**Background**

Public and school libraries want staff to spend less time walking between desk and shelves. We make library equipment, sold from a catalogue, and want to add a book delivery robot. It has no arms: it carries a handful of books, guides readers to a shelf and answers questions on a screen. Expected volume is 200 a year. It is a middle-priced product, so cost matters, but after safety.

**Goals**

- Carry 10 kg of books, standing in a row of at least 150 mm, each up to 250 mm high and 160 mm deep. Keep them between 400 and 850 mm above the floor, free to take with one hand.
- Identify the books aboard by their 13.56 MHz tags.
- Touch screen of at least 15 inches, its centre 900 to 1,100 mm up, with speech.
- Guide readers at 0.8 m/s or more.
- Run eight hours on a charge, and recharge within eight.

**Constraints**

- At most 600 mm wide, 550 deep and 1,300 high, and 50 kg empty. It must turn round in a 900 mm aisle.
- Carpet and hard floors, 8 mm door sills and 1:12 ramps, fully laden. It must hold on a ramp without power.
- Stop when its front touches somebody with 25 N, and short of stairs. An emergency stop must not restart anything when released. Staff must be able to push a dead robot.
- Fit our existing dock: two sprung pins 44 mm apart, 54 mm above the floor, 29.4 V and 5 A, with an infrared beacon.
- Indoors, 10 to 35 °C.
- One person changes battery, fuses or drive wheels with the robot standing and no hoist.
- ISO 13482 and ISO 13850 apply.

We have a general workshop, a paint booth and an electronics bench, and buy in castings, mouldings, sheet metal, plastics, machining, printed parts, wiring and drives.

**Design reasoning**

## What the aisle, the ramp and the sill ask

I plan on 47 kg empty, so 57 kg or 559 N laden.

- Ramp of 1:12: 559 × 0.083 = 46 N. I allow as much again for carpet and starting, so 92 N.
- Sill of 8 mm under a 75 mm wheel: the push is 0.785 times the load on the front pair. At 160 N that is 126 N.
- The screen must be a metre up on a narrow base, so tipping governs the layout.

## Where the wheels stand

| Running gear | In a body of this size, empty | Verdict |
|---|---|---|
| Drive wheels at the rear | sweeps about 810 mm, which leaves only 45 mm a side in a 900 mm aisle | too little to steer by |
| Drive wheels in the middle, swivel castors | a 75 mm castor with 25 mm trail can touch as little as 119 mm from the axle: 461 N × 0.119 = 55 N m to tip | unsteady |
| Drive wheels in the middle, four omni wheels | always touches at 169 mm: 461 × 0.169 = 78 N m; sweeps about 540 mm | chosen |

Six rigid wheels would lose drive over any dip. If the omni wheels were sprung, the navigation scanner would tilt. So the omni wheels are rigid and the drive wheels are sprung, with 10 mm of travel each way.

## Keeping the tyres pressed down

Each wheel carrier slides on two 12 mm hardened rods. Two springs of 1.73 N/mm, squeezed 22 mm, give 76 N; wheel and carrier add 44 N. A tyre therefore bears 120 N, 85 N in a 10 mm dip and 155 N on a 10 mm rise.

Plain bushes would drag badly. At a grip of 0.69 the tyre pulls 83 N, 130 mm below the bushes' middle. Over 57 mm that is about 190 N at each end, and at a friction of 0.2 some 75 N, as much as the springs. Long ball bushes solve this.

| Per drive wheel | N m |
|---|---|
| Ramp, carpet and start | 92 × 0.085 / 2 = 3.9 |
| Sill of 8 mm | 126 × 0.085 / 2 = 5.4 |
| Tyre slips | 83 × 0.085 = 7.1 |
| Hub motor, 4.5:1 | 15 rated, 30 peak |
| Brake, 1 N m on the rotor | 4.5 |

At 150 rpm the 170 mm tyre runs 1.3 m/s; the controller holds it to 1 m/s.

## Stopping, with and without power

The two brakes give 2 × 4.5 / 0.085 = 106 N. Spinning rotors and wheels count as about 10 kg more, so they stop the laden robot from 1 m/s in 67 / (2 × 106) = 0.32 m, plus reaction time. Down a ramp only 60 N is left, and 1 m/s would take 0.56 m, so the controller allows 0.8 m/s there: 67 × 0.8² / (2 × 60) = 0.36 m. The edge sensors meet the floor 480 mm beyond the omni wheels.

The whole front skirt is the bumper. Its spring holds 9 N, one millimetre adds 1.3 N and two switches add 6 N: about 16 N plus friction. It travels 3 mm.

A stop button on the rear shoulder alone would be out of reach from the front, so a second stands on the right side, 650 mm up and within the skirt's width. Either opens two relays in series and lets the brakes close. Restarting needs confirmation on the screen. A separate button lifts the brakes straight from the battery, or from a small one of its own, so a dead robot can be pushed.

## Books in the middle, weight below

| Book space | Trouble | Verdict |
|---|---|---|
| Behind a door | latch, hinges, a second hand | no |
| Drawer | runners and a lock; moves 10 kg ahead of the front wheels | no |
| Open recess with a rail | books must be lifted over the rail | chosen |

The opening is 226 × 342 mm and leans back 20°. Its floor is 440 mm up and about 230 mm deep. A book enters tipped 25°, through a gap of about 168 mm between the rail and the upper edge of the bevelled frame round the opening. A 1.52 mm steel shelf under the liner carries the load: 98 N × 230 / 4 on a section 218 wide gives 67 MPa, against the 140 MPa that DC01 may be counted on for. Two tag antennas face the covers from the side walls.

## A frame inside, thin shells outside

Six pillars join a 6.35 mm steel bottom plate to an aluminium deck. Two 20 × 40 profiles rise to the shoulder plate, and a steel channel carries the head. The most that the laden robot's head can take at its top before tipping is 559 × 0.169 / 1.17 = 81 N. At the deck that is 72 N m, or about 1,090 N in the most loaded M5 screw of each upright. The larger base that I ask for below, at 60 kg laden, makes that 589 × 0.209 / 1.17 = 105 N and about 1,400 N.

At 200 a year, injection moulds for shells this large don't pay, and hand-laid shells take too much labour. Vacuum forming suits, but its shells vary. So printed cleats go on the frame first, and the torso's shells, the flanks and the front skirt are set against them on shims and bonded there. The frame is the jig.

| Pieces | Material | Process and what it asks |
|---|---|---|
| Shells, liner, bezel, strips | ABS | vacuum formed: draft, round corners, trimmed openings |
| Face pane | PC | formed over a polished tool, hard coated |
| Cleats, feet, lugs, posts, speaker boxes, charge block, collar | PA12 | sintered: free shapes that follow the shells |
| Bottom plate | steel S235 | laser cut, tapped |
| Deck, tray, shoulder plate, head frame | aluminium 5052 | laser cut, tapped |
| Brackets, camera holder, shelf, neck, battery guard and keepers | steel DC01 | laser cut, bent, zinc plated |
| Carriers, top blocks | aluminium 6061 | milled, bores in one set-up |
| Axle clamps | aluminium 6061 | laser cut, drilled |
| Rod feet, pillars | aluminium 6061 | turned |
| Rails | aluminium 6061 | sawn bar, tapped |
| Uprights | aluminium 6063 | sawn profile, tapped |
| Guide rods | hardened shaft steel | tapped, ground |
| Springs | spring steel | coiled |
| Dock contacts | copper | cut, bent, nickel plated |
| Battery pads | foam | die cut |
| Circuit boards | FR4 | etched, soldered |

Hub motors, omni wheels, bushes, battery, computer, display and sensors are bought.

## Energy and leads

The pack holds 25.2 V × 36 Ah = 907 Wh. I budget 80 W: about 50 W for electronics, the rest for drives and brakes.

Leads from the base to the computer climb the left upright; those from the power board to cap and head climb the right. The side stop button's lead leaves through the shelf's right leg and rises inside the side shell. Motor leads hang in free bows, so the slides can move.

## Building it and getting back in

The bottom plate takes omni wheels, dock contacts, battery guard, rods and carriers. Tray, battery, side pillars and the deck with its uprights follow; then the hub motors slide in from the sides. Shelf, computer, shoulder plate and neck come next, then torso shells, head, back shell and skirts.

For service, four screws free the rear skirt. Behind it two more free the battery's rear keeper, and the pack is drawn out by its strap. Fuses and the release button's battery lie behind the hatch. With skirts and flanks off and the omni wheels on 12 mm boards, each hub motor slides out sideways. Of the shells, only cap, chest and sides need the head lifted off.

## Against the brief

- **Books:** met for size; the floor is 204 mm wide at its narrowest, 184 mm between corner radii. A book 160 mm deep has 8 mm to spare past the rail, so taking it with one hand is to be tried; if it catches, the rail must sit lower. Space from 440 to about 760 mm: met. Tag reading: to be tested.
- **Screen:** met, 18.5 inches, centre at 1,000 mm, with touch and two loudspeakers.
- **Speed:** met on the level, 1 m/s. Not shown on ramps, at 0.8 m/s: the robot stops in 0.36 m plus reaction time, against 0.48 m of sight. At 60 kg laden, with the larger base, that becomes 70 × 0.8² / (2 × 57) = 0.39 m, and leaves 0.09 / 0.8 = 0.11 s to react. If sensors, relays and brakes need longer, the sensors must look further ahead. The brakes need a grip of 106 / 240 = 0.44 for it, so it is to be tested on a smooth ramp first.
- **Ramp:** met by calculation; 106 N of brake against 46 N, or 49 N at 60 kg laden. Climbing on carpet then asks a grip of 98 / 240 = 0.41, but half of that push is my allowance, so carpet is to be tested.
- **Sill:** met where grip is about 0.53 or better, or 0.57 with the larger base at 60 kg laden. Missed from a standstill on smoother floors, where it needs a run-up. The controller takes that by itself, at a speed to be tested.
- **Size and turning:** met, 510 × about 462 × 1,175 mm, turning in about 540 mm. The larger base makes that 590 × 542 mm, turning in about 630 mm: still met, with only 8 mm of depth left for shells that vary.
- **Mass:** 47 kg estimated, to be weighed. The larger bottom plate adds 0.070 m² × 50 kg/m² = 3.5 kg, and deck, skirt and scanner some 2 kg. That makes about 52.5 kg, so openings in the plate must save about 3 kg.
- **Eight hours:** 907 / 80 = 11.3 h on paper with a new pack, and 0.8 × 907 / 80 = 9.1 h with an aged one; to be tested. A pack of 25.6 Ah would be about 1.8 kg lighter, but last only 0.8 × 645 / 80 = 6.5 h when aged. The safety scanner's 5 W and the larger base's weight make the 80 W about 88 W. At 80% that leaves 0.8 × 36 × 25.2 / 88 = 8.2 h, so little in hand that the draw must be measured before the pack is ordered.
- **Recharge:** 36 / 5 = 7.2 h plus the final taper, to be timed. Left on, the electronics would take about 2 A of the 5 A, and the pack 36 / 3 = 12 h, so the power board puts them to sleep on the dock.
- **Dock:** contacts 44 mm apart with flat faces from 48 to 59 mm up; met, but with the larger base they must move 40 mm back with the skirt. Finding the dock by its beacon is to be tested.
- **Touch at 25 N:** about 18 N expected; to be tested, above all at the corners.
- **ISO 13482:** missed until the robot has the larger base and the safety scanner; then to be tested.
- **Stairs, emergency stop and ISO 13850:** to be tested, and the stop circuit's performance level, at least c, to be worked out.
- **Pushing it dead:** met on the level, with the release button held: 46 N for carpet and starting, against 559 × 0.169 / 0.88 = 107 N that tips it at the shoulder. A sill asks at least 126 N, so a low handhold must be added for that. A pack that has cut itself off would leave the brakes closed, so the button has a small battery of its own: 1.4 Ah / 0.5 A = 2.8 h of pushing.
- **Temperature:** shell holes allow for growth; cooling without a fan is to be tested.
- **Service:** met for battery and fuses. Drive wheels are to be tried: getting the omni wheels onto the boards takes a push of about 120 N, low down, or 135 N once the robot weighs 50 kg.
- **Volume:** every process suits 200 a year. **Cost:** not costed; parts and labour must be priced before release.

Weak spots, all still open:

- A steady push at the head's top, an estimated 57 N with wheels blocked, tips the empty robot. All wheels must stand further out, and skirt, deck, torso foot and edge sensors with them: the brief leaves 44 mm a side, of which I use 40, and that gives 461 × 0.209 = 96 N m, less what the tilt on the springs takes off, still to be worked out; leaning on the head is then to be tested. The new curves of skirt and torso foot, and the openings that the plate can bear, have still to be worked out. The model that follows has neither the larger base nor the safety scanner, and must not be released without them.
- A full brake stop just about unloads one omni pair when empty: (461 − 240) × 0.169 = 37 N m holds it down. The larger base makes that 46 N m, which must be set against 106 N at the height of the centre of mass.
- The bumper senses but barely cushions, and covers only the front of the base. From 1 m/s the robot rolls on for about 0.32 m after a touch, and from 0.8 m/s down a ramp for about 0.36 m. A safety-rated scanner, though dearer, must brake it before it reaches anyone ahead; its type, and the higher slot that it needs, have still to be worked out. Backward, where that can't see, the controller holds the robot to 0.2 m/s.

design.py (build123d, millimetres) builds the pieces and their assembly, and ends with product, the parts list, where each made piece names the folder of its shop programs. Its other words: bodies: what moves as one, the first standing still; joins: how the copies of a body hold; joints: a tree, each at 0 in the pose drawn; stops: copies that meet at the end of a range; couples: gears, screws, belts and cables; followers: pushed along until they touch; rolls: how it runs on the floor; springs: their two ends; cables: drawn only; order: each copy with the way it comes from, and how far; show: about six seconds of the product at work; along: threaded on before the wire is fixed; carries: the load of its use; yearly: how many are made in a year; spec: the ratings, loads, sizes and flows of such a product; drives: what moves each axis; tools: tool points with their payload; unit: two parts of one bought reducer or screw. Part 1 of 4:

FILE: design.py
"""Library book delivery robot: two sprung hub wheels, four omni wheels, a bumper skirt, an open book recess and a screen head."""

import math
from bisect import bisect
from functools import cache
from itertools import accumulate

from build123d import *


# x runs across, the robot faces -y, and the drive axle lies over the origin.
# Shells, cleats and frame plates are built in these coordinates, the head's pieces in those of HEAD.

# Service, with the robot standing: the rear skirt is screwed from outside, and behind it the battery is unplugged and drawn out by its strap.
# Fuses and the power board's sockets lie under a window in the deck, reached through the hatch. The back shell swings off for power board, computer, tag reader, loom and buttons;
# the head shell frees all that is in the head, and four screws then free the face, the lower two by an angled key.
# Behind the rear skirt two screws free the front skirt, which draws off forward; behind that two screws free each flank.
# An angled key then frees the tray, which slides out forward, and with the omni wheels rolled onto boards of 12 it frees each hub motor, which slides out sideways.
# Only cap, chest and side shells need the head lifted off. A robot that is stopped or off is pushed by its shoulder, with the release button held.

# ---------------------------------------------------------------- skin
WALL, THIN_WALL = 3, 2.5  # formed ABS
SEAM, BOND, PAINT = 1, 0.2, 0.05  # gap between shells; adhesive line; room for the coat
BULGE = 0.094  # how far the corners of a section stand out beyond an ellipse
HEM_Z, FLANK_Z, BASE_Z, TORSO_Z = 27, 100, 255, 276  # skirt's hem, foot of the flanks, sill and lintel of the scanner slot
BASE = [  # z, half width, front y, rear y
    (-10, 243, -222, 222), (27, 248, -226, 226), (90, 253, -230, 230), (170, 255, -230, 230), (255, 252, -223, 223), (295, 249, -218, 218)]
TORSO = [
    (230, 253, -212, 223), (276, 250, -212, 220), (400, 238, -206, 212), (480, 227, -191, 206),
    (610, 211, -148, 196), (720, 199, -105, 188), (790, 191, -75, 182), (930, 175, -16, 170)]
STRIPE = [  # z, angles from the front of the chest's crease, its edge and the side shell's edge, how far the chest stands proud
    (230, 17, 25, 29.5, 8), (276, 27, 35, 39.5, 8), (320, 35.5, 43.5, 48, 8), (370, 46, 53, 57.5, 7), (420, 55, 61, 65.5, 4),
    (480, 61, 64.5, 69, 1), (560, 62, 65.5, 70, 1), (650, 60.5, 64, 68.5, 1), (740, 57.5, 61, 65.5, 1), (830, 55, 58.5, 63, 1), (930, 53.5, 57, 61.5, 1)]
STRIPE_T, STRIPE_LAP, STRIPE_TOP = 2, 3.5, 808  # the lap under each shell is in degrees
FLANK_CUT = 55  # the stripe's edges are cut square to this angle from the front
FLANK_TOP_Y, FLANK_FOOT_Y, FLANK_R = 193, 177, 6  # the white flanks, from the middle
BACK_SEAM_Y, BACK_DROP = 135, 2.2  # seam to the side shells, and under the cap
SEAM_STRIP_W, SEAM_STRIP_TOP = 24, 840
SHOULDER = Plane((0, -62, 797), (1, 0, 0), (0, -math.sin(math.radians(20)), math.cos(math.radians(20))))  # the torso's sloping top
CAP_H, CAP_EDGE = 9, 0.94  # height of the shoulder cap, and its flat as a share of its outline
HATCH_W, HATCH_H, HATCH_Z, HATCH_R, HATCH_SCREW_X, HATCH_SCREW_Z = 190, 130, 385, 14, 72, 54
VENT_L, VENT_W, VENT_PITCH = 56, 5, 12

# ---------------------------------------------------------------- book recess
MOUTH_TILT = 20
MOUTH = Plane((0, -106, 601), (1, 0, 0), (0, -math.cos(math.radians(MOUTH_TILT)), math.sin(math.radians(MOUTH_TILT))))
MOUTH_W, MOUTH_H, MOUTH_R = 226, 342, 18
LEDGE_W, LEDGE_H, LEDGE_R = 258, 356, 24  # the flat round the opening
FRAME_FOOT, FRAME_TOP, FRAME_R, CREASE_R = (150, 392), (139, 785), 34, 7  # half width and z of the bevelled frame's crease
FLOOR_Z, LINER_BACK_Y, LINER_DRAFT, LINER_R, LINER_FLANGE = 440, 66, 3, 10, 15
RAIL_L, RAIL_T, RAIL_H, SILL_BAR_H, RAIL_R, RAIL_MITRE, RAIL_SCREW_X, RAIL_THREAD = 256, 9.525, 19.05, 9.525, 1.5, 15, 122.5, 5.5
RAIL_V, SILL_BAR_V = -97, -152  # along the mouth, from its middle
BOOK_LEAN, BOOK_TIP, BOOK_DEPTH, BOOK_BACK_Y = 15, 25, 150, 55
BOOK_SIZES = {"White book": (18, 232), "Red book": (17, 285), "Dark red book": (18, 270)}  # thick, high
BOOKS = ["White book"] * 3 + ["Red book"] * 2 + ["Dark red book"]

# ---------------------------------------------------------------- head
HEAD_TILT = 4
HEAD = Plane((0, -68, 1000), (1, 0, 0), (0, -math.cos(math.radians(HEAD_TILT)), math.sin(math.radians(HEAD_TILT))))  # the middle of the screen; y up, z forward
HEAD_OUTLINE = [(0, 176), (75, 175), (150, 171), (204, 165), (230, 154), (243, 130), (248, 70), (250, -10), (249, -75), (245, -120), (233, -150), (204, -167), (145, -180), (72, -189), (0, -193)]
FACE_DEPTH, FACE_FLAT = 16, (0.925, 0.91, 0)  # the flat as a share of the outline across and up, and its rise
BACK_FLAT = (0.66, 0.58, 18)
SCREEN_W, SCREEN_H = 410, 230
PANE_T, PANE_BOND, TAPE_W, BEZEL_T = 3, 0.8, 6, 2  # one hard-coated clear pane covers the face; the black bezel is taped behind its border
FACE_T = PANE_T + PANE_BOND + BEZEL_T
TOUCH_W, TOUCH_H, TOUCH_T, TAIL_W, TOUCH_TAIL = 430, 252, 0.4, 20, (-145, 146)  # the touch film is rolled onto the pane's back
GASKET_W, GASKET_T, GASKET_GAP = 6, 5, 3.4  # foam keeps dust out of the gap between face and display, which nothing else joins
PANEL_W, PANEL_H, PANEL_DEPTH, DISPLAY_DEPTH = 450, 275, 27, 44  # open-frame display of 18.5 inch, 35 deep
VESA_X, VESA_Y = 200, 100  # VESA 200 x 100, M4
HEAD_FRAME_W, HEAD_FRAME_H = 296, 314
POST_X, POST_Y = 92, 148
HEAD_STANDOFF, HEAD_SCREWS = 55, [(x, y) for x in (-135, 135) for y in (-48, 80)]
HEAD_MOUNT = 100  # hole square, M6
NECK_W, NECK_D, NECK_T, NECK_TOP, NECK_FOOT = 140, 40, 3.04, 64, 28
NECK_FOOT_Y, NECK_SCREWS = (-29, 55), [(x, y) for x in (-87, 87) for y in (-17, 43)]
COLLAR_T, COLLAR_TOP, NOTCH_TOP = 2.5, -114, -118
SPEAKER_D, SPEAKER_X, SPEAKER_BOX_H, SPEAKER_EAR, SPEAKER_LEAD_Z = 50, 104, 52, 34, 28
CAMERA_Y, MIC_X = 148, 40
HEAD_BOARD, HEAD_BOARD_Y = (80, 50), 102

# ---------------------------------------------------------------- running gear
BOTTOM_T, PLATE_T, SHEET_T = 6.35, 4.76, 1.52  # the bottom plate holds the wheel brackets' threads
OMNI_D, OMNI_W, ROLLER_D, ROLLER_L, ROLLERS = 75, 32, 15, 25, 5  # two rows of rollers
# Omni wheels don't swivel, so they stand right behind the skirt and touch there whichever way the robot goes. It tips at 78 N m, and stays up
# when they are stopped dead from 1 m/s, laden and down a ramp of 1:12. Laden, the front pair climbs a square sill of 10 with 155 N, of the tyres' 165.
OMNI_X, OMNI_Y = 110, 169
SLEEVE_D, SLEEVE_L, OMNI_BOLT = 12, 35, 8
BRACKET_T, BRACKET_W, BRACKET_FOOT, BRACKET_NOSE, BRACKET_HOLES = 3.04, 46, 24, 11, [(-15, 16), (15, 16)]
PLATE_Z = 70
PLATE_TOP = PLATE_Z + BOTTOM_T
WHEEL_D, WHEEL_X, TYRE_W, HUB_D, HUB_W = 170, 195, 44, 140, 52
AXLE_Z, AXLE_D, AXLE_FLATS, AXLE_BORE = WHEEL_D / 2, 20, 17, 12
GEAR_RATIO, SUN_R = 4.5, 14
TRAVEL = 10  # up and down
ROD_D, ROD_X, ROD_Y, ROD_PLAY, SOCKET = 12, 152, 44, 0.01, 6  # hardened shafts g6
BLOCK_H, BLOCK_W, STOP_RING_T, STOP_H = 12, 28, 3, 25
BUSH_D, BUSH_L, BUSH_SPAN, BUSH_GROOVE, BUSH_ROOT, CIRCLIP_T = 21, 57, 46, 1.3, 20, 1.2  # long ball bush LM12L in a bore H7, between two circlips DIN 471
CARRIER_L, CARRIER_H, LUG_W, BOSS_W, CARRIER_R = 116, 43.3, 48, 26, 5
CLAMP_T, CLAMP_GAP, CLAMP_SCREW_Y = 12.7, 0.5, 16.5
# 1.73 N/mm, 38 N as fitted. With its own weight a wheel bears 120 N, 85 N in a dip of 10 and 155 N on a sill of 10;
# the omni wheels keep 221 N of the empty robot, which holds them all down against 37 N m: it starts, and stops on its brakes, without nodding.
SPRING_D, SPRING_WIRE, SPRING_COILS, SPRING_FREE, SPRING_FITTED, SPRING_WASHER = 17, 1.5, 8, 56, 34, (13, 24, 2.5)
BUSH_Z = PLATE_TOP + BLOCK_H + STOP_RING_T + TRAVEL
WING_Z = BUSH_Z + (BUSH_L - CARRIER_H) / 2
SPRING_Z = BUSH_Z + BUSH_L + SPRING_WASHER[2]
TOP_BLOCK_Z = SPRING_Z + SPRING_FITTED
ROD_Z = PLATE_TOP + BLOCK_H - SOCKET
ROD_L = TOP_BLOCK_Z + SOCKET - ROD_Z

# ---------------------------------------------------------------- bumper
# The front skirt is the bumper. It slides on two tongues of the bottom plate and a shoulder screw at each leg; about 18 N trips its switches, after 1 of its travel.
BUMP, BUMPER_PLAY = 3, 0.4
BUMPER_W, BUMPER_Y, BUMPER_Z = 140, -215, PLATE_Z + BOTTOM_T / 2  # the skirt cleat's width and rear face, and the height of the spring
TONGUE_X, TONGUE_W, TONGUE_L = 24, 16, 8
RETURN_D, RETURN_WIRE, RETURN_COILS, RETURN_FREE, RETURN_FITTED, RETURN_POCKET = 12, 1, 6, 28, 21, 5  # 1.28 N/mm, 9 N as fitted
LEG_Z, LEG_H, LEG_PAD_L, LEG_SCREW_Y = 88, 20, 54, 18  # the shoulder screws lie behind the rear skirt
SHANK_D, SHANK_L = 5, 6  # shoulder screw M4
SWITCH_W, SWITCH_L, SWITCH_T, SWITCH_HOLES, SWITCH_X, SWITCH_GAP = 49.2, 24.2, 17.5, 25.4, 52, 0.5
PLUNGER_D, PLUNGER_OUT, PLUNGER_REACH, PLUNGER_ASIDE, PLUNGER_TRAVEL = 8, 7, 18.5, 10.6, 5.5  # its tip beyond bush and body, and beside the body's middle

# ---------------------------------------------------------------- frame
PILLAR_D, PILLAR_THREAD, EDGE = 15.875, 14, 0.5  # the last is the chamfer of machined pieces
SIDE_PILLARS, REAR_PILLARS = [(x, y) for x in (-190, 190) for y in (-103, 103)], [(-105, 134), (105, 134)]
PILLARS = SIDE_PILLARS + REAR_PILLARS
DECK_Z = TORSO_Z
DECK_TOP = DECK_Z + PLATE_T
TRAY_Z, TRAY_W, TRAY_L, TRAY_SCREW_Y = TOP_BLOCK_Z + BLOCK_H, 332, 208, 20
TRAY_TOP = TRAY_Z + PLATE_T
BAND_W, BAND_L, BAND_R, BAND_FRONT_Y, BAND_DRAFT, BAND_Z = 478, 410, 170, -122, 5, BASE_Z - 0.4
BAND_SCREWS = [(x, y) for x in (-185, 185) for y in (-55, 55)]
PROFILE_W, PROFILE_D, PROFILE_LIP, CORE_THREAD, UPRIGHT_X, UPRIGHT_Y = 20, 40, 1.6, 5, 105, 106  # 20 x 40 profile, slot 6, cores for M5
CORES = [(x, UPRIGHT_Y + y) for x in (-UPRIGHT_X, UPRIGHT_X) for y in (-PROFILE_W / 2, PROFILE_W / 2)]
SHOULDER_PLATE_Z, SHOULDER_PLATE_FRONT = 776, -31
SHOULDER_PLATE_TOP = SHOULDER_PLATE_Z + PLATE_T
SHELF_Z, SHELF_FRONT_Y, SHELF_BACK_Y, FOOT_W = FLOOR_Z - THIN_WALL, -140, 78, 20
SHELF_X = UPRIGHT_X + PROFILE_W / 2
SHELF_SCREWS, SHELF_BOLT_Z = [(s * (SHELF_X + 13), y) for s in (-1, 1) for y in (-80, 60)], (312, 408)
CLEAT_T, CLEAT_FOOT, CLEAT_EAR, PEG_D, PEG_L = 4, 11, 5, 6, 4.5
FLANK_POST_W, FLANK_POST_L, FLANK_POST_Y, FLANK_POST_HOLES = 20, 24, 104, [(-13, -6), (-13, 6)]  # the holes from its outer face
FLANK_RAIL_IN, FLANK_RAIL_OUT, FLANK_PAD_L, FLANK_PAD_TOP = 226, 238, 130, 140  # the flank cleat bridges the wheel, and comes off with the flank
CORNER_W, CORNER_DEPTH, CORNER_TOP, CORNER_RIB_TURN, CORNER_SCREWS = 55, 24, 165, 43, [(167, -178), (195, -157)]
CORNER_SEAT, LEG_SEAT = (38, 150), (76, LEG_Z)  # the seats of the rear skirt's screws: degrees round from the middle, and z
CHEST_PEGS, SIDE_PEGS, BACK_PEGS = [(-50, -193), (50, -193)], [(231, -25), (231, 45)], [(-50, 200), (50, 200)]
CHEST_SCREWS, SIDE_SCREWS, BACK_SCREWS = [(-116, -20), (116, -20)], [(166, 40), (166, 84)], [(-40, 152), (40, 152)]
BACK_SCREW_X, BACK_SCREW_Z = 22, 800  # through the back shell into its cleat
CAP_POSTS = [(-120, 60), (120, 60), (-36, 122), (36, 122)]  # the last two take the blow on the stop button
STOP_BUTTON, POWER_BUTTON, RELEASE_BUTTON, CHARGE_SOCKET = (0, 200), (70, 200), (-70, 200), (120, 175)  # on the cap
SIDE_STOP_Z, STOP_FLAT_D, STOP_FLAT = 650, 34, 0.5  # the second stop button, in reach from the front, and the flat that stands proud for it
DECK_WINDOW, DECK_WINDOW_Y = (156, 214), 3  # over the power board
SHOULDER_GROMMET, GROMMET_D, PLATE_GROMMET, SMALL_GROMMET_D = (0, 70), 36, (-135, 112), 12

# ---------------------------------------------------------------- electrics; but for the sensors in the skirt
BATTERY_W, BATTERY_L, BATTERY_H, BATTERY_Y = 180, 240, 89, -15
BRAKE_BATTERY, BRAKE_BATTERY_Y = (74, 74, 20), 150  # on the deck, for the release button
PAD_W, PAD_L, PAD_R, PAD_T, PAD_GAP, PAD_Z = 16, 160, 3, 6, 5.7, 16  # each pad presses with 40 N, and is faced with slip film: the pack slides at about 100 N
GUARD_L, GUARD_X = 180, BATTERY_W / 2 + PAD_GAP
GUARD_SCREWS = [(s * (GUARD_X + 13), BATTERY_Y + y) for s in (-1, 1) for y in (-72, 72)]
KEEPER_W, KEEPER_H, KEEPER_SCREW_X, KEEPER_SCREW_Y = 90, 30, 30, 13
BOARD_T, BOARD_CORNER, BOARD_POST, BOARD_HOLE_D, BOARD_HOLE_EDGE = 2, 3, 8, 3.2, 4.5
POWER_BOARD, POWER_BOARD_MIDDLE, POWER_HOLE_ROWS = (110, 204), 27, (-70.5, 0, 70.5, 124.5)  # its origin lies on the row of its converters
DRIVE_BOARD, DRIVE_BOARD_X = (76, 110), 101
POWER_PLUGS = {  # x and y on the board
    "battery": (4, 66), "charger": (-37, 67), "left drive": (47, 14), "right drive": (-47, 14), "stop button": (-48, 38), "power button": (46, 33),
    "computer": (-30, -48), "head": (14, -48), "link": (24, -68), "left bus": (48, -54), "right bus": (-48, -54),
    "rear sonar": (-12, -48), "right sonars": (-32, -68), "front sonar": (-16, -68), "left sonars": (0, -68),
    "left brake": (48, 108), "right brake": (-48, 108), "dock receiver": (-38, 123), "edge 1": (12, 123), "edge 2": (-24, 123), "edge 3": (-12, 123), "edge 4": (0, 123),
    "right bumper": (22, 123), "left bumper": (31, 123), "release button": (40, 110), "hand charger": (-37, 58.5),
    "side stop button": (-44, 25), "brake battery": (-18, 97)}
DRIVE_PLUGS = {"supply": (-31, -10), "motor": (0, 44), "feedback": (-12, -48), "bus": (16, -48)}
HEAD_PLUGS = {"loom": (12, -17), "audio": (-14, -19), "display": (22, 17), "left speaker": (-33, 0), "right speaker": (33, 0)}
PLUG_H, BEND = 5, 3.3  # where a lead enters its socket; radius of bends in diameters
COMPUTER_W, COMPUTER_L, COMPUTER_H, COMPUTER_Z, COMPUTER_HOLES = 150, 120, 48, 550, (2 * UPRIGHT_X, 80)
READER_W, READER_L, READER_H, READER_Z, READER_HOLES = 56, 110, 26, 600, 124
ANTENNA_W, ANTENNA_H, ANTENNA_T, ANTENNA_Y, ANTENNA_Z, ANTENNA_TAPE = 110, 200, 6, -5, 570, 0.1  # one on each side wall of the liner, facing the books' covers
SCANNER_Y, SCANNER_W, SCANNER_D, SCANNER_TOP, SCANNER_HOLES, SCANNER_FOOT_X = -155, 56, 50, 300, 43, 43
SONAR_BEZEL, SONAR_W, SONAR_H, SONAR_Z, SONAR_TURN = (46, 23), 36, 19, 187, 48.5
EYE_D, LENS_D, EYE_PITCH, EYE_Z = 10, 8, 25, 238  # the depth camera's three lenses
DEPTH_CAMERA_W, DEPTH_CAMERA_H, DEPTH_CAMERA_Y, DEPTH_CAMERA_HOLES = 90, 24, -214, 45
HOLDER_W, HOLDER_SCREWS = 64, [(-22, -94), (22, -94)]  # the depth camera's holder, under the tray
# The edge sensors look down through the scanner slot, and meet the floor 480 beyond the omni wheels; from 1 m/s, or from 0.8 down a ramp, the robot stands within 380.
EDGE_X, EDGE_Y, EDGE_SPLAY, EDGE_DIP, EDGE_SENSOR_HOLES = 80, 161, 15, 30, 14
EDGE_BRACKET_W, EDGE_BRACKET_LEG, EDGE_SEAT_AT, EDGE_NOTCH_W, EDGE_NOTCH_L, EDGE_NOTCH_FROM = 26, 22, 14, 24, 60, 18
CHARGE_W, CHARGE_Z, CHARGE_NOSE_H, CHARGE_Y, CHARGE_SCREW_Y, CONTACT_X, CONTACT_W, CONTACT_SCREW_Y = 80, 46, 14, 225, 184, 22, 24, 203
RECEIVER_W, RECEIVER_L, RECEIVER_H, RECEIVER_Z = 15, 10, 9, 55  # it reads the dock's infrared beacon, between the contacts
TERMINAL_T, TERMINAL_NECK, TERMINAL_L, TERMINAL_WIRE_Z = 0.75, 7, 17, 1.65  # crimp ring terminal M4, from the middle of its ring
CLIP_W, CLIP_T, CLIP_EAR, CLIP_LEGS = 10, 1.2, 8, 2.6  # nylon P-clips; their screw stands CLIP_EAR beside the bore
MOTOR_CLIP_X, LEAD_CLIP_X, LEAD_CLIP_Y, DOCK_CLIP_X = 144, 108, 97, -70
MOTOR_LEAD_D, LOOM_D, LOOM_CLIP_Z, SONAR_CLIP_Z = 7, 13, (400, 690), SONAR_Z + 8

CLEAR = {3: 3.4, 4: 4.5, 5: 5.5, 6: 6.6, 8: 8.4}  # clearance holes; tapped holes are drawn at the thread's diameter
PITCH = {3: 0.5, 4: 0.7, 5: 0.8, 6: 1}
INSERT_D, INSERT_L, WASHER, WAVE_WASHER = 5, 6, (4.3, 9, 0.8), (4.3, 9, 0.5)  # M4; the insert is drawn at the size of its hole, without its knurl
SUNK_HEAD_D = {4: 9, 6: 13.4}  # ISO 10642
SMALL_WAVE_WASHER = (3.2, 7, 0.5)  # M3
CLINCH_D = 8.7  # shank of a self-clinching nut M6
ON_FLOOR = (Align.CENTER, Align.CENTER, Align.MIN)
HANGING = (Align.CENTER, Align.CENTER, Align.MAX)
ABOVE, BELOW = (Align.CENTER, Align.MIN), (Align.CENTER, Align.MAX)
UP, DOWN, FRONT, REAR, LEFT, RIGHT = (0, 0, 1), (0, 0, -1), (0, -1, 0), (0, 1, 0), (1, 0, 0), (-1, 0, 0)

FRAME_BACK = -DISPLAY_DEPTH - PLATE_T
HEAD_DEPTH = HEAD_STANDOFF + WALL - FRAME_BACK


# ================================================================ the skin
def row_at(rows, z):
    """The sizes at height z, on a smooth curve through the rows."""
    k = min(max(bisect([r[0] for r in rows], z) - 1, 0), len(rows) - 2)
    before, a, b, after = rows[max(k - 1, 0)], rows[k], rows[k + 1], rows[min(k + 2, len(rows) - 1)]
    step = b[0] - a[0]
    t = (z - a[0]) / step
    return [(1 + 2 * t) * (1 - t) ** 2 * a[i] + t * t * (3 - 2 * t) * b[i]
            + step * t * (1 - t) * ((1 - t) * (b[i] - before[i]) / (b[0] - before[0]) - t * (after[i] - a[i]) / (after[0] - a[0])) for i in range(1, len(a))]


def skin_point(rows, turn, z):
    """The skin at height z, turn degrees round from the front."""
    half, front, rear = row_at(rows, z)
    t = math.radians(turn)
    full = 1 + BULGE * math.sin(2 * t) ** 2
    return Vector(half * full * math.sin(t), (front + rear) / 2 - (rear - front) / 2 * full * math.cos(t), z)


def skin_plane(rows, turn, z):
    """The plane that touches the skin there: x level, z outward."""
    along = skin_point(rows, turn + 0.1, z) - skin_point(rows, turn - 0.1, z)
    return Plane(skin_point(rows, turn, z), along, along.cross(skin_point(rows, turn, z + 1) - skin_point(rows, turn, z - 1)))


def under_skin(rows, turn, z, depth):
    """The point at height z that lies depth under the skin."""
    plane = skin_plane(rows, turn, z)
    level = Vector(plane.z_dir.X, plane.z_dir.Y, 0)
    return plane.origin - level * (depth / level.dot(level))


def halve(is_past, low, high):
    """The value between low and high at which is_past turns true."""
    for _ in range(24):
        middle = (low + high) / 2
        low, high = (low, middle) if is_past(middle) else (middle, high)
    return low


def steps(first, last, count):
    return [first + (last - first) * k / count for k in range(count + 1)]


def loop(points, like=None):
    """A closed spline."""
    like = like or points
    knots = [0, *accumulate((b - a).length for a, b in zip(like, [*like[1:], like[0]]))]
    return Wire([Edge.make_spline(points, periodic=True, parameters=knots)])


@cache
def skin(name, depth):
    """Base or torso as one solid, depth under the outside."""
    rows, count, seam = {"base": (BASE, 8, 180), "torso": (TORSO, 16, 0)}[name]
    turns = steps(seam, seam + 360, 32)[:-1]
    even = [Rot(0, 0, t) * Pos(1, 0, 0) for t in turns]
    return Solid.make_loft([loop([under_skin(rows, t, z, depth) for t in turns], [e.position for e in even]) for z in steps(rows[0][0], rows[-1][0], count)])


def shoulder_point(turn, drop=0):
    """Where the torso's skin meets its sloping top."""
    return skin_point(TORSO, turn, halve(lambda z: SHOULDER.to_local_coords(skin_point(TORSO, turn, z)).Z > -drop, 700, 930))


def chest_point(turn, z, depth=0):
    return under_skin(TORSO, turn, z, depth - row_at(STRIPE, z)[3])


@cache
def chest_body(depth):
    """The chest as a solid: a proud front, a facet down to each stripe, and drafted flanks that are trimmed off."""
    sections = []
    for z in steps(STRIPE[0][0], 860, 21):
        crease, edge, _, _ = row_at(STRIPE, z)
        front = [chest_point(t, z, depth) for t in steps(-crease, crease, 12)]
        brink = under_skin(TORSO, edge, z, depth)
        brink += (brink - front[-1]).normalized() * 14
        heel_y = 60 + depth
        heel = Vector(brink.X + (heel_y - brink.Y) * math.tan(math.radians(5)), heel_y, z)
        corners = [front[-1], brink, heel, *(Vector(-p.X, p.Y, z) for p in (heel, brink)), front[0]]
        sections.append(Wire([Edge.make_spline(front, parameters=list(range(13))), *(Edge.make_line(a, b) for a, b in zip(corners, corners[1:]))]))
    return Solid.make_loft(sections)


def rounded_ring(foot, top, radius):
    """Points round a four-sided outline with round corners; foot and top are (half width, height)."""
    half = []
    for (width, height), sign, start in ((foot, 1, -90), (top, -1, 0)):
        half += [(width - radius + radius * math.cos(a), height + sign * radius + radius * math.sin(a)) for a in map(math.radians, steps(start, start + 90, 3))]
    between = lambda a, b, shares: [(a[0] + (b[0] - a[0]) * s, a[1] + (b[1] - a[1]) * s) for s in shares]
    half = [*between((0, foot[1]), half[0], (0.45, 0.8)), *half[:4], *between(half[3], half[4], (0.08, 0.25, 0.5, 0.75, 0.92)), *half[4:], *between(half[7], (0, top[1]), (0.2, 0.55))]
    return [(0, foot[1]), *half, (0, top[1]), *((-x, y) for x, y in half[::-1])]


@cache
def book_frame(depth):
    """The bevelled hollow in the chest: from the flat round the mouth out through the crease."""
    ledge = [Vector(x, v, 0) for x, v in rounded_ring((LEDGE_W / 2, -LEDGE_H / 2), (LEDGE_W / 2, LEDGE_H / 2), LEDGE_R)]
    low, high = [], []
    for k, (x, z) in enumerate(rounded_ring(FRAME_FOOT, FRAME_TOP, FRAME_R)):
        crease = MOUTH.to_local_coords(chest_point(halve(lambda t: chest_point(t, z).X > x, -70, 70), z))
        run = Vector(crease.X, crease.Y, max(crease.Z, 3)) - ledge[k]
        outward = (ledge[(k + 1) % len(ledge)] - ledge[k - 1]).cross(Vector(0, 0, 1)).normalized()
        low.append(ledge[k] + outward * depth * math.tan(math.atan2(run.Z, run.dot(outward)) / 2) - Vector(0, 0, depth))
        high.append(low[-1] + run * 1.5)
    rings = (low, high, [Vector(p.X, p.Y, 90) for p in high])
    return Solid.make_loft([loop([MOUTH.from_local_coords(p) for p in ring], ledge) for ring in rings], ruled=True)


def pillow(rim, flat, rim_z, flat_z, depth):
    """A solid that rolls from the outline rim over into the outline flat; it runs on past the rim, to be trimmed."""
    first, last = math.radians(20), math.radians(86)
    rings = []
    for s in steps(math.radians(-2), last, 8):
        across, up = (math.cos(first) - math.cos(s)) / (math.cos(first) - math.cos(last)), (math.sin(s) - math.sin(first)) / (math.sin(last) - math.sin(first))
        if s < first:
            across = (s - first) * math.sin(first) / (math.cos(first) - math.cos(last))
        rings.append([Vector(a[0] + (b[0] - a[0]) * across, a[1] + (b[1] - a[1]) * across, rim_z + (flat_z - rim_z) * up) for a, b in zip(rim, flat)])
    way, inner = math.copysign(1, flat_z - rim_z), []
    for i, ring in enumerate(rings):
        inner.append([])
        for k, point in enumerate(ring):
            normal = (ring[(k + 1) % len(ring)] - ring[k - 1]).cross(rings[min(i + 1, 8)][k] - rings[max(i - 1, 0)][k]).normalized()
            normal *= math.copysign(1, normal.Z * way)
            level = Vector(normal.X, normal.Y, 0)
            inner[-1].append(point - (level / level.dot(level) if i == 0 else Vector(0, 0, way) if i == 8 else normal) * depth)
    return Solid.make_loft([loop(ring, rings[0]) for ring in inner])


@cache
def head_body(front, depth):
    rim = [*HEAD_OUTLINE[:0:-1], *((-x, y) for x, y in HEAD_OUTLINE[:-1])]
    across, up, rise = FACE_FLAT if front else BACK_FLAT
    return pillow(rim, [(x * across, y * up + rise) for x, y in rim], -FACE_DEPTH, 0 if front else -HEAD_DEPTH, depth)


@cache
def cap_body(depth):
    rim = [SHOULDER.to_local_coords(shoulder_point(t)) for t in steps(0, 360, 32)[:-1]]
    middle = (rim[0].Y + rim[16].Y) / 2
    return pillow([(p.X, p.Y) for p in rim], [(p.X * CAP_EDGE, middle + (p.Y - middle) * (1 - 1.5 * (1 - CAP_EDGE))) for p in rim], 0, CAP_H, depth)


def arcs(points):
    """Arcs through an odd number of points, three at a time."""
    return [Edge.make_three_point_arc(*points[k:k + 3]) for k in range(0, len(points) - 2, 2)]


def outline(plane, *runs):
    """A face on plane; each run of points is projected on it, and becomes arcs (one point: a corner)."""
    runs = [[p - plane.z_dir * (p - plane.origin).dot(plane.z_dir) for p in map(Vector, run)] for run in runs]
    edges = []
    for run, following in zip(runs, [*runs[1:], runs[0]]):
        edges += arcs(run)
        if (run[-1] - following[0]).length > 1e-6:
            edges.append(Edge.make_line(run[-1], following[0]))
    return Face(Wire(edges))


def section_outline(rows, z, depth, level):
    """The skin's section at z, depth in from the outside, laid at height level."""
    return outline(Plane.XY.offset(level), [under_skin(rows, t, z, depth) for t in steps(0, 360, 32)])


def flank_plane(side):
    return Plane((0, 0, 0), z_dir=(side * math.sin(math.radians(FLANK_CUT)), -math.cos(math.radians(FLANK_CUT)), 0))


def stripe_line(side, column, more=0, top=880):
    return [skin_point(TORSO, side * (row_at(STRIPE, z)[column] + more), z) for z in (258, 290, 325, 360, 400, 440, 490, 560, 640, 750, top)]


def flank_waste(side, column, toward, more=0):
    """What is trimmed off beyond an edge of the stripe, toward the rear (1) or the front (-1)."""
    line = stripe_line(side, column, more)
    away = Vector(side * math.cos(math.radians(FLANK_CUT)), math.sin(math.radians(FLANK_CUT)), 0) * toward * 400
    return outline(flank_plane(side), line, [line[-1] + away], [line[0] + away])


def top_waste(turns, drop):
    """What is trimmed off the top of chest or back, seen from the front."""
    line = [shoulder_point(t, drop) for t in turns]
    return outline(Plane.XZ, line, [line[-1] + Vector(0, 0, 150)], [line[0] + Vector(0, 0, 150)])


def flank_outline(grow):
    with BuildSketch(Plane.YZ) as sketch:
        lean = (FLANK_TOP_Y - FLANK_FOOT_Y) / (BASE_Z - FLANK_Z)
        foot, top = FLANK_FOOT_Y + grow, FLANK_TOP_Y + grow + 30 * lean
        Polygon((-foot, FLANK_Z - grow), (foot, FLANK_Z - grow), (top, BASE_Z + 30), (-top, BASE_Z + 30), align=None)
        fillet(sketch.vertices().group_by(Axis.Y)[0], FLANK_R + grow)
    return sketch.sketch


def window(plane, width, height, radius, at=((0, 0),)):
    """Openings with round corners on plane."""
    with BuildSketch(plane) as sketch:
        with Locations(*at):
            SlotOverall(width, height) if 2 * radius == height else RectangleRounded(width, height, radius)
    return sketch.sketch


def grid(across, up, x=0, y=0):
    return [(x + i * across / 2, y + k * up / 2) for i in (-1, 1) for k in (-1, 1)]


def vents(plane, x, y, count, length=VENT_L):
    return window(plane, length, VENT_W, VENT_W / 2, [(s * x, y + (k - (count - 1) / 2) * VENT_PITCH) for s in (-1, 1) for k in range(count)])


def sonar_plane(turn):
    return skin_plane(BASE, turn, SONAR_Z)


def sonar_window(turn, plane):
    """Cut square to plane, and wide enough for a sonar that stands square to the skin."""
    seat = sonar_plane(turn).offset(-WALL)
    slant = abs(seat.z_dir.dot(plane.z_dir))
    return window(plane, SONAR_W * slant + WALL * math.sqrt(1 - slant ** 2) + 1.2, SONAR_H + 0.7, 4.5, [tuple(plane.to_local_coords(seat.origin))[:2]])


def hatch_outline(grow):
    return window(Plane.XZ, HATCH_W + 2 * grow, HATCH_H + 2 * grow, HATCH_R + grow, [(0, HATCH_Z)])


def rear_screws(half, z):
    """Planes on the torso's back at two screws, half to either side."""
    return [skin_plane(TORSO, halve(lambda t: skin_point(TORSO, t, z).X < x, 100, 260), z) for x in (-half, half)]


def hatch_screws(way):
    """The two upper (1) or lower (-1) screws of the hatch."""
    return rear_screws(HATCH_SCREW_X, HATCH_Z + way * HATCH_SCREW_Z)


BACK_SHELL_SCREWS = rear_screws(BACK_SCREW_X, BACK_SCREW_Z)


def box(low, high, mode=Mode.ADD):
    """A box from corner to corner, in the part that is being built."""
    with Locations(low):
        return Box(*(b - a for a, b in zip(low, high)), align=Align.MIN, mode=mode)


def shell_of(name, low, high, outer=0, inner=WALL):
    """The wall of base or torso inside a box."""
    with BuildPart() as shell:
        add(skin(name, outer))
        box(low, high, Mode.INTERSECT)
        add(skin(name, inner), mode=Mode.SUBTRACT)
    return shell.part


# ================================================================ formed shells
def skirt_notch(way):
    """Room for the flank, and at the front (-1) for the bumper's travel too."""
    return Pos(0, -BUMP * (way < 0)) * flank_outline(SEAM)


def skirt_half(way):
    front, rear = sorted((way * 300, way * SEAM / 2 - BUMP * (way < 0)))
    with BuildPart() as skirt:
        add(shell_of("base", (-300, front, HEM_Z), (300, rear, BASE_Z)))
        extrude(skirt_notch(way), 300, both=True, mode=Mode.SUBTRACT)
    return skirt.part


EYES = [(k * EYE_PITCH, EYE_Z) for k in (-1, 0, 1)]


def make_front_skirt():
    with BuildPart() as skirt:
        add(skirt_half(-1))
        extrude(sonar_window(0, Plane.XZ), 300, mode=Mode.SUBTRACT)
        with BuildSketch(Plane.XZ):
            with Locations(*EYES):
                Circle(EYE_D / 2)
        extrude(amount=300, mode=Mode.SUBTRACT)
    return skirt.part


def charge_window():
    return window(Plane.XZ, CHARGE_W + 6, CHARGE_NOSE_H + 6, 3, [(0, CHARGE_Z + CHARGE_NOSE_H / 2 - 1)])


def skirt_vents():
    return vents(Plane.XZ, 62, 195, 5)


REAR_SKIRT_SCREWS = [skin_plane(BASE, 180 + side * turn, z) for turn, z in (CORNER_SEAT, LEG_SEAT) for side in (1, -1)]


def make_rear_skirt():
    with BuildPart() as skirt:
        add(skirt_half(1))
        extrude(charge_window(), 300, both=True, mode=Mode.SUBTRACT)
        extrude(skirt_vents(), 300, both=True, mode=Mode.SUBTRACT)
        extrude(sonar_window(180, Plane.XZ), 300, both=True, mode=Mode.SUBTRACT)
        with Locations(*REAR_SKIRT_SCREWS):
            Cylinder(CLEAR[5] / 2, 12, mode=Mode.SUBTRACT)  # wide, so that the skirt can grow with heat
    return skirt.part


def make_flank():
    with BuildPart() as flank:
        add(shell_of("base", (100, -300, FLANK_Z - 10), (300, 300, BASE_Z)))
        extrude(flank_outline(0), 300, mode=Mode.INTERSECT)
        for turn in (SONAR_TURN, 180 - SONAR_TURN):
            extrude(sonar_window(turn, Plane.YZ), 300, mode=Mode.SUBTRACT)
    return flank.part


def band_brim():  # its front stands back by the bumper's travel
    rim = [under_skin(BASE, turn, BASE_Z, WALL + SEAM) for turn in steps(0, 360, 32)]
    return outline(Plane.XY.offset(BASE_Z), [point + Vector(0, BUMP * (point.Y < -BUMP)) for point in rim])


def band_window():
    return window(Plane.XY.offset(DECK_Z), 310, 256, 25, [(0, 23)])


TURNED = [Location(), Rot(0, 0, 180)]  # left and right, or front and rear
EDGE_PLACES = [turn * Location((side * EDGE_X, -EDGE_Y, DECK_TOP), (0, 0, side * EDGE_SPLAY)) for turn in TURNED for side in (1, -1)]


def edge_notches(places):
    """What the edge sensors look down through, at the level of the deck's underside."""
    with BuildSketch(*(Plane(at).offset(-PLATE_T) for at in places)) as notches:
        with Locations((0, -EDGE_NOTCH_FROM - EDGE_NOTCH_L / 2)):
            RectangleRounded(EDGE_NOTCH_W, EDGE_NOTCH_L, 5)
    return notches.sketch


def band_notches():
    return edge_notches(EDGE_PLACES[2:])


@cache
def band_body(depth):
    """The waist band as a solid: a drafted plateau on a flat."""
    inset = depth * math.tan(math.radians(45 - BAND_DRAFT / 2))
    with BuildPart() as body:
        with BuildSketch(Plane.XY.offset(BAND_Z - depth)) as plan:
            RectangleRounded(BAND_W - 2 * inset, BAND_L - 2 * inset, BAND_R - inset)
            with Locations((0, BAND_FRONT_Y + inset)):
                Rectangle(600, 600, align=ABOVE, mode=Mode.INTERSECT)
            fillet(plan.vertices().group_by(Axis.Y)[0], 16 - inset)
        extrude(amount=DECK_Z - BAND_Z, taper=BAND_DRAFT)
        fillet(body.edges().group_by(Axis.Z)[-1], 6 - depth)
        box((-280, -250, BAND_Z - depth - 10), (280, 250, BAND_Z - depth))
        fillet(body.faces().filter_by(Plane.XY).sort_by(Axis.Z)[1].inner_wires()[0].edges(), 2.5 + depth)
    return body.part


def make_waist_band():
    with BuildPart() as band:
        add(band_body(0))
        extrude(Pos(0, 0, -2 * THIN_WALL) * band_brim(), 40, dir=(0, 0, 1), mode=Mode.INTERSECT)
        add(band_body(THIN_WALL), mode=Mode.SUBTRACT)
        extrude(band_window(), 5, both=True, mode=Mode.SUBTRACT)
        extrude(band_notches(), 30, both=True, mode=Mode.SUBTRACT)
        with Locations(*[(x, y, DECK_Z) for x, y in SIDE_PILLARS]):
            Cylinder(PILLAR_D / 2 + 1.5, 10, mode=Mode.SUBTRACT)
        with Locations(*[(x, y, DECK_Z) for x, y in BAND_SCREWS]):
            Cylinder(CLEAR[5] / 2, 10, mode=Mode.SUBTRACT)  # wide, so that the band can grow with heat
    return band.part


def mouth():
    return window(MOUTH, MOUTH_W, MOUTH_H, MOUTH_R)


def chest_top():
    return top_waste(steps(-72, 72, 16), SEAM)


RAIL_SCREWS = [(x, v) for v in (RAIL_V, SILL_BAR_V) for x in (-RAIL_SCREW_X, RAIL_SCREW_X)]


@cache
def chest_inside(depth):
    with BuildPart() as body:
        add(chest_body(depth))
        add(book_frame(depth), mode=Mode.SUBTRACT)
        fillet(next(face for face in body.faces() if face.inner_wires()).inner_wires()[0].edges(), CREASE_R - depth)
    return body.part


def make_chest():
    with BuildPart() as chest:
        add(chest_inside(0))
        box((-300, -300, TORSO_Z), (300, 30, 850), Mode.INTERSECT)
        add(chest_inside(WALL), mode=Mode.SUBTRACT)
        extrude(mouth(), 10, both=True, mode=Mode.SUBTRACT)
        for side in (-1, 1):
            extrude(flank_waste(side, 1, 1), 350, dir=flank_plane(side).z_dir, mode=Mode.SUBTRACT)
        extrude(chest_top(), 200, both=True, mode=Mode.SUBTRACT)
        with Locations(MOUTH):
            with Locations(*RAIL_SCREWS):
                Cylinder(CLEAR[3] / 2, 10, mode=Mode.SUBTRACT)
    return chest.part


def side_top():
    line = [SHOULDER.from_local_coords((0, y, -SEAM)) for y in (-50, 300)]
    return outline(Plane.YZ, [line[0]], [line[1]], [line[1] + Vector(0, 0, 100)], [line[0] + Vector(0, 0, 220)])


@cache
def make_left_side():
    with BuildPart() as side:
        add(shell_of("torso", (120, -250, TORSO_Z), (300, BACK_SEAM_Y - SEAM / 2, 900)))
        extrude(flank_waste(1, 2, -1), 350, dir=flank_plane(1).z_dir, mode=Mode.SUBTRACT)
        extrude(side_top(), 300, both=True, mode=Mode.SUBTRACT)
    return side.part


SIDE_STOP = skin_plane(TORSO, -90, SIDE_STOP_Z).offset(STOP_FLAT)


def make_right_side():  # with a flat for the second stop button
    with BuildPart() as side:
        mirror(make_left_side(), Plane.YZ)
        with Locations(SIDE_STOP):
            Cylinder(STOP_FLAT_D / 2, WALL, align=HANGING)
        with Locations(SIDE_STOP.offset(-WALL)):
            Cylinder(STOP_FLAT_D / 2, WALL, align=HANGING, mode=Mode.SUBTRACT)
        with Locations(SIDE_STOP):
            Cylinder(CAP_HOLES["stop button"][0] / 2, 20, mode=Mode.SUBTRACT)
    return side.part


@cache
def make_left_stripe():
    with BuildPart() as stripe:  # closes the groove between chest and side shell from behind
        add(shell_of("torso", (60, -250, DECK_TOP + SEAM), (300, 100, STRIPE_TOP), WALL + BOND, WALL + BOND + STRIPE_T))
        extrude(outline(flank_plane(1), stripe_line(1, 1, -STRIPE_LAP), stripe_line(1, 2, STRIPE_LAP)[::-1]), 350, dir=flank_plane(1).z_dir, mode=Mode.INTERSECT)
    return stripe.part


def make_right_stripe():
    return mirror(make_left_stripe(), Plane.YZ)


@cache
def make_left_seam_strip():  # bonded behind the side shell's rear edge; the back shell laps over its other half
    low, high = (100, BACK_SEAM_Y - SEAM_STRIP_W / 2, DECK_TOP + SEAM), (300, BACK_SEAM_Y + SEAM_STRIP_W / 2, SEAM_STRIP_TOP)
    return shell_of("torso", low, high, WALL + BOND, WALL + BOND + STRIPE_T)


def make_right_seam_strip():
    return mirror(make_left_seam_strip(), Plane.YZ)


def back_top():
    return top_waste(steps(108, 252, 16), BACK_DROP)


def make_back_shell():
    with BuildPart() as back:
        add(shell_of("torso", (-300, BACK_SEAM_Y + SEAM / 2, TORSO_Z), (300, 300, 900)))
        extrude(back_top(), 300, both=True, mode=Mode.SUBTRACT)
        extrude(hatch_outline(SEAM), 300, both=True, mode=Mode.SUBTRACT)
        with Locations(*BACK_SHELL_SCREWS):
            Cylinder(CLEAR[5] / 2, 12, mode=Mode.SUBTRACT)  # wide, so that the shell can grow with heat
    return back.part


def hatch_vents():
    return vents(Plane.XZ, 38, HATCH_Z, 6)


def make_hatch():
    with BuildPart() as hatch:
        add(shell_of("torso", (-120, 100, HATCH_Z - 80), (120, 300, HATCH_Z + 80)))
        extrude(hatch_outline(0), 300, both=True, mode=Mode.INTERSECT)
        extrude(hatch_vents(), 300, both=True, mode=Mode.SUBTRACT)
        with Locations(*hatch_screws(1), *hatch_screws(-1)):
            Cylinder(CLEAR[4] / 2, 12, mode=Mode.SUBTRACT)
    return hatch.part


def on_cap(point, way):
    """Where the line through point meets the cap's top, in the cap's coordinates."""
    start = SHOULDER.to_local_coords(Vector(point))
    way = SHOULDER.to_local_coords(Vector(point) + Vector(way)) - start
    hit = start + way * ((CAP_H - start.Z) / way.Z)
    return hit.X, hit.Y


CAP_SCREWS = [on_cap((x, y, 0), (0, 0, 1)) for x, y in CAP_POSTS]
CAP_HOLES = {"screws": (CLEAR[4], CAP_SCREWS), "stop button": (22.3, [STOP_BUTTON]), "power and release buttons": (19.2, [POWER_BUTTON, RELEASE_BUTTON]),
             "charge socket": (16.2, [CHARGE_SOCKET])}


def neck_opening():
    front, rear = (on_cap(HEAD.from_local_coords((0, 0, z)), HEAD.y_dir)[1] for z in (FRAME_BACK, FRAME_BACK - NECK_D))
    return window(Plane.XY, NECK_W + 4, rear - front + 5, 3, [(0, (front + rear) / 2 - 0.5)])


def make_shoulder_cap():  # in the coordinates of SHOULDER
    with BuildPart() as cap:
        add(cap_body(0))
        Box(600, 600, 50, align=ON_FLOOR, mode=Mode.INTERSECT)
        add(cap_body(WALL), mode=Mode.SUBTRACT)
        extrude(neck_opening(), 20, mode=Mode.SUBTRACT)
        for size, places in CAP_HOLES.values():
            with Locations(*places):
                Cylinder(size / 2, 40, mode=Mode.SUBTRACT)
    return cap.part


def liner_flange():
    return window(Plane.XZ, MOUTH_W + 2 * LINER_FLANGE, MOUTH_H + 2, MOUTH_R + 8, [(0, MOUTH.offset(-WALL).origin.Z)])


@cache
def liner_body(out):
    """The recess as a solid on the flat behind the mouth, out beyond the liner's inside. Its floor is level."""
    seat = MOUTH.offset(-WALL - out)
    lintel = MOUTH.from_local_coords((0, MOUTH_H / 2 + 1, -WALL))
    ceiling = lambda y: (y, lintel.Z + out - (y - lintel.Y) * math.tan(math.radians(2 * LINER_DRAFT)))
    with BuildPart() as body:
        with BuildSketch(Plane.YZ):
            Polygon((-250, FLOOR_Z - out), (LINER_BACK_Y + out, FLOOR_Z - out), ceiling(LINER_BACK_Y + out), ceiling(-250), align=None)
        extrude(amount=200, both=True)
        with BuildSketch(Plane(MOUTH.origin, (1, 0, 0), MOUTH.y_dir)):
            half, narrower = MOUTH_W / 2 + 0.5 + out, 300 * math.tan(math.radians(LINER_DRAFT))
            Polygon((-half, 0), (half, 0), (half - narrower, 300), (narrower - half, 300), align=None)
        extrude(amount=400, both=True, mode=Mode.INTERSECT)
        fillet([e for e in body.edges() if MOUTH.to_local_coords(e.center()).Z < -1], LINER_R + out)
        with Locations(seat):
            Box(460, 580, 12, align=ON_FLOOR)
        root = next(f for f in body.faces() if f.inner_wires()).inner_wires()[0]
        fillet(root.edges(), 5 - out)
    return body.part


def make_liner():
    with BuildPart() as liner:
        add(liner_body(THIN_WALL))
        extrude(liner_flange(), 300, both=True, mode=Mode.INTERSECT)
        add(liner_body(0), mode=Mode.SUBTRACT)
        with Locations(MOUTH):
            with Locations(*RAIL_SCREWS):
                Cylinder(CLEAR[3] / 2, 14, mode=Mode.SUBTRACT)
    return liner.part


def screen_window():
    return window(Plane.XY, SCREEN_W + SEAM, SCREEN_H + SEAM, 3.5)


def tail_slot():
    return window(Plane.XY, TAIL_W + 6, 5, 2.5, [TOUCH_TAIL])


FACE_HOLES = [((0, CAMERA_Y), 6), ((-MIC_X, CAMERA_Y), 2), ((MIC_X, CAMERA_Y), 2)]  # camera and microphones


def face_layer(outer, inner, holes):
    with BuildPart() as layer:
        add(head_body(True, outer))
        box((-300, -300, -FACE_DEPTH), (300, 300, 10), Mode.INTERSECT)
        add(head_body(True, inner), mode=Mode.SUBTRACT)
        for at, size in holes:
            with Locations(at):
                Cylinder(size / 2, 12, mode=Mode.SUBTRACT)
    return layer.part


def make_face_pane():  # only the microphones go through it
    return face_layer(0, PANE_T, FACE_HOLES[1:])


def make_face_bezel():
    with BuildPart() as face:
        add(face_layer(PANE_T + PANE_BOND, FACE_T, FACE_HOLES))
        extrude(screen_window(), 10, both=True, mode=Mode.SUBTRACT)
        extrude(tail_slot(), 10, both=True, mode=Mode.SUBTRACT)
    return face.part


def neck_notch():
    return window(Plane.XY, NECK_W + 2 * COLLAR_T + 7, 120, 6, [(0, NOTCH_TOP - 60)])


def head_vents():
    return vents(Plane.XY, SPEAKER_X, 0, 4, 40)


def make_head_shell():  # its back
    with BuildPart() as shell:
        add(head_body(False, 0))
        box((-300, -300, -200), (300, 300, -FACE_DEPTH - SEAM / 2), Mode.INTERSECT)
        add(head_body(False, WALL), mode=Mode.SUBTRACT)
        extrude(neck_notch(), -200, mode=Mode.SUBTRACT)
        extrude(head_vents(), -200, mode=Mode.SUBTRACT)
        with Locations(*HEAD_SCREWS):
            Cylinder(CLEAR[4] / 2, 200, align=HANGING, mode=Mode.SUBTRACT)
    return shell.part


def bar(height):
    """A flat bar across the mouth with mitred ends, tapped M3 from behind."""
    with BuildPart() as rail:
        with BuildSketch(Plane.YZ):
            with Locations((0, RAIL_T / 2)):
                RectangleRounded(height, RAIL_T, RAIL_R)
        extrude(amount=RAIL_L / 2, both=True)
        with BuildSketch(Plane.XZ):
            Trapezoid(RAIL_L, RAIL_T, 90 - RAIL_MITRE, align=ABOVE)
        extrude(amount=height, both=True, mode=Mode.INTERSECT)
        with Locations((-RAIL_SCREW_X, 0), (RAIL_SCREW_X, 0)):
            add(tapped_hole(3, RAIL_THREAD).rotate(Axis.X, 180), mode=Mode.SUBTRACT)
    return rail.part


def make_rail():
    return bar(RAIL_H)


def make_sill_bar():
    return bar(SILL_BAR_H)


def drill_depth(size, depth):
    return depth + 2 * PITCH[size]

@cache
def tapped_hole(size, depth):
    """A blind thread from z = 0 downward, with its drilled run-out and point."""
    core, floor = (size - PITCH[size]) / 2, drill_depth(size, depth)
    points = [(0, 0, 0), (size / 2, 0, 0), (size / 2, 0, -depth), (core, 0, -depth), (core, 0, -floor), (0, 0, -floor - core * math.tan(math.radians(31)))]
    return Solid.revolve(Face(Wire.make_polygon(points)), 360, Axis.Z)


# ================================================================ printed cleats, posts and holders
@cache
def insert_hole():
    """The seat of an M4 heat-set insert, from z = 0 downward."""
    return Solid.make_cylinder(INSERT_D / 2, INSERT_L + 2.5, Plane((0, 0, 0), z_dir=(0, 0, -1)))


def cleat(name, low, high, foot, tongue=CLEAT_T):
    """A foot with a tongue that follows the inside of the shell, each of that thickness."""
    with BuildPart() as hollow:
        add(skin(name, WALL + BOND + tongue))
        box((low[0] - 1, low[1] - 1, low[2] + foot), [v + 1 for v in high], Mode.INTERSECT)
    with BuildPart() as part:
        add(skin(name, WALL + BOND))
        box(low, high, Mode.INTERSECT)
        add(hollow.part, mode=Mode.SUBTRACT)
    return part.part


def under(z, points):
    """Places on the underside at height z, their z pointing down."""
    return [Location((x, y, z), (180, 0, 0)) for x, y in points]


def over(z, points):
    return [Pos(x, y, z) for x, y in points]


LEG_LOW, LEG_TOP = LEG_Z - LEG_H / 2, LEG_Z + LEG_H / 2
RETURN_SEAT = Plane((0, BUMPER_Y - RETURN_POCKET, BUMPER_Z), LEFT, REAR)


def make_skirt_cleat():  # it rides on the bottom plate's tongues, presses the switches, and stops on the plate's edge
    with BuildPart() as part:
        add(cleat("base", (-BUMPER_W / 2, -240, PLATE_Z - 8), (BUMPER_W / 2, BUMPER_Y, 125), 32))
        with Locations((-TONGUE_X, BUMPER_Y, BUMPER_Z), (TONGUE_X, BUMPER_Y, BUMPER_Z)):
            Box(TONGUE_W + 2 * BUMPER_PLAY, 40, BOTTOM_T + 2 * BUMPER_PLAY, mode=Mode.SUBTRACT)
        with Locations(RETURN_SEAT):
            Cylinder(RETURN_D / 2 + BUMPER_PLAY, 2 * RETURN_POCKET, align=ON_FLOOR, mode=Mode.SUBTRACT)
        mouths = part.faces().filter_by(Plane.XZ).sort_by(Axis.Y)[-1].inner_wires()
        chamfer([edge for mouth in mouths for edge in mouth.edges()], 1)
    return part.part


@cache
def make_left_leg_cleat():  # it reaches back behind the rear skirt, and passes outside all that stands on the bottom plate
    inner, end, travel = FLANK_RAIL_OUT + BUMPER_PLAY, -BUMP - 2 * SEAM, BUMP + BUMPER_PLAY
    with BuildPart() as part:
        add(skin("base", WALL + BOND))
        box((inner, end - LEG_PAD_L, LEG_LOW), (270, end, LEG_TOP), Mode.INTERSECT)
        box((inner, end, LEG_LOW), (FLANK_RAIL_OUT + SHANK_L - BUMPER_PLAY, LEG_SCREW_Y + LEG_H / 2, LEG_TOP))
        with BuildSketch(Plane.YZ.offset(inner)):
            with Locations((LEG_SCREW_Y + SHANK_D / 2, LEG_Z)):
                SlotOverall(SHANK_D + travel, SHANK_D + BUMPER_PLAY, align=(Align.MAX, Align.CENTER))
        extrude(amount=SHANK_L, mode=Mode.SUBTRACT)
    return part.part


def make_right_leg_cleat():
    return mirror(make_left_leg_cleat(), Plane.YZ)


LEG_SCREWS = [Plane((s * FLANK_RAIL_OUT, LEG_SCREW_Y, LEG_Z), REAR, (s, 0, 0)).location for s in (1, -1)]
FLANK_POST_SEAT = Plane((0, 0, LEG_Z - PLATE_TOP), REAR, LEFT).location


@cache
def make_left_flank_cleat():  # it also carries the legs of both skirts
    seat = skin_plane(BASE, 180 - LEG_SEAT[0], LEG_Z).offset(-WALL)
    span, ends = FLANK_POST_Y - FLANK_POST_L / 2, FLANK_POST_Y + 9
    with BuildPart() as part:
        add(skin("base", WALL + BOND))
        box((FLANK_RAIL_IN, seat.origin.Y - LEG_H / 2, LEG_LOW), (270, seat.origin.Y + LEG_H / 2, LEG_TOP), Mode.INTERSECT)
        add(cleat("base", (FLANK_RAIL_IN, -FLANK_PAD_L / 2, FLANK_Z), (270, FLANK_PAD_L / 2, FLANK_PAD_TOP), CLEAT_T))
        box((FLANK_RAIL_IN, -span, LEG_LOW), (FLANK_RAIL_OUT, span, FLANK_Z))
        box((FLANK_RAIL_IN, -ends, LEG_LOW), (FLANK_RAIL_IN + CLEAT_EAR, ends, FLANK_Z))
        with Locations(seat, LEG_SCREWS[0]):
            add(insert_hole(), mode=Mode.SUBTRACT)
        with BuildSketch(Plane.YZ.offset(FLANK_RAIL_IN)):
            with Locations((-FLANK_POST_Y, LEG_Z), (FLANK_POST_Y, LEG_Z)):
                Circle(CLEAR[5] / 2)  # wide, so that the cleat can grow with heat
        extrude(amount=CLEAT_EAR, mode=Mode.SUBTRACT)
    return part.part


def make_right_flank_cleat():
    return mirror(make_left_flank_cleat(), Plane.YZ)


def make_flank_post():  # it stays on the bottom plate; its outer face on x = 0
    with BuildPart() as post:
        with BuildSketch():
            RectangleRounded(FLANK_POST_W, FLANK_POST_L, 3, align=(Align.MAX, Align.CENTER))
        extrude(amount=LEG_TOP - PLATE_TOP)
        with Locations(FLANK_POST_SEAT, *under(0, FLANK_POST_HOLES)):
            add(insert_hole(), mode=Mode.SUBTRACT)
    return post.part


@cache
def make_left_corner_post():  # it stays on the bottom plate, and backs the seam between skirt and flank
    (x, _), (_, y) = CORNER_SCREWS
    seat = skin_plane(BASE, *CORNER_SEAT).offset(-WALL)
    root, tip = (under_skin(BASE, CORNER_RIB_TURN, z, WALL + 2) for z in (PLATE_TOP + 1, CORNER_TOP - 1))
    heel = under_skin(BASE, CORNER_RIB_TURN, root.Z, CORNER_DEPTH - 1)
    with BuildPart() as post:
        add(cleat("base", (x - 7, -240, PLATE_TOP), (x - 7 + CORNER_W, y + 7, CORNER_TOP), CLEAT_FOOT))
        add(skin("base", CORNER_DEPTH), mode=Mode.SUBTRACT)
        rib = [root, heel, heel + Vector(0, 0, CLEAT_FOOT), tip + (heel - root).normalized() * CLEAT_T, tip]
        extrude(outline(Plane(root, z_dir=(heel - root).cross(Vector(UP))), *([corner] for corner in rib)), CLEAT_T / 2, both=True)
        with Locations(seat.offset(-2)):
            Cylinder(INSERT_D + 1, INSERT_L + 2, align=HANGING)
        with Locations(seat, *under(PLATE_TOP, CORNER_SCREWS)):
            add(insert_hole(), mode=Mode.SUBTRACT)
    return post.part


def make_right_corner_post():
    return mirror(make_left_corner_post(), Plane.YZ)
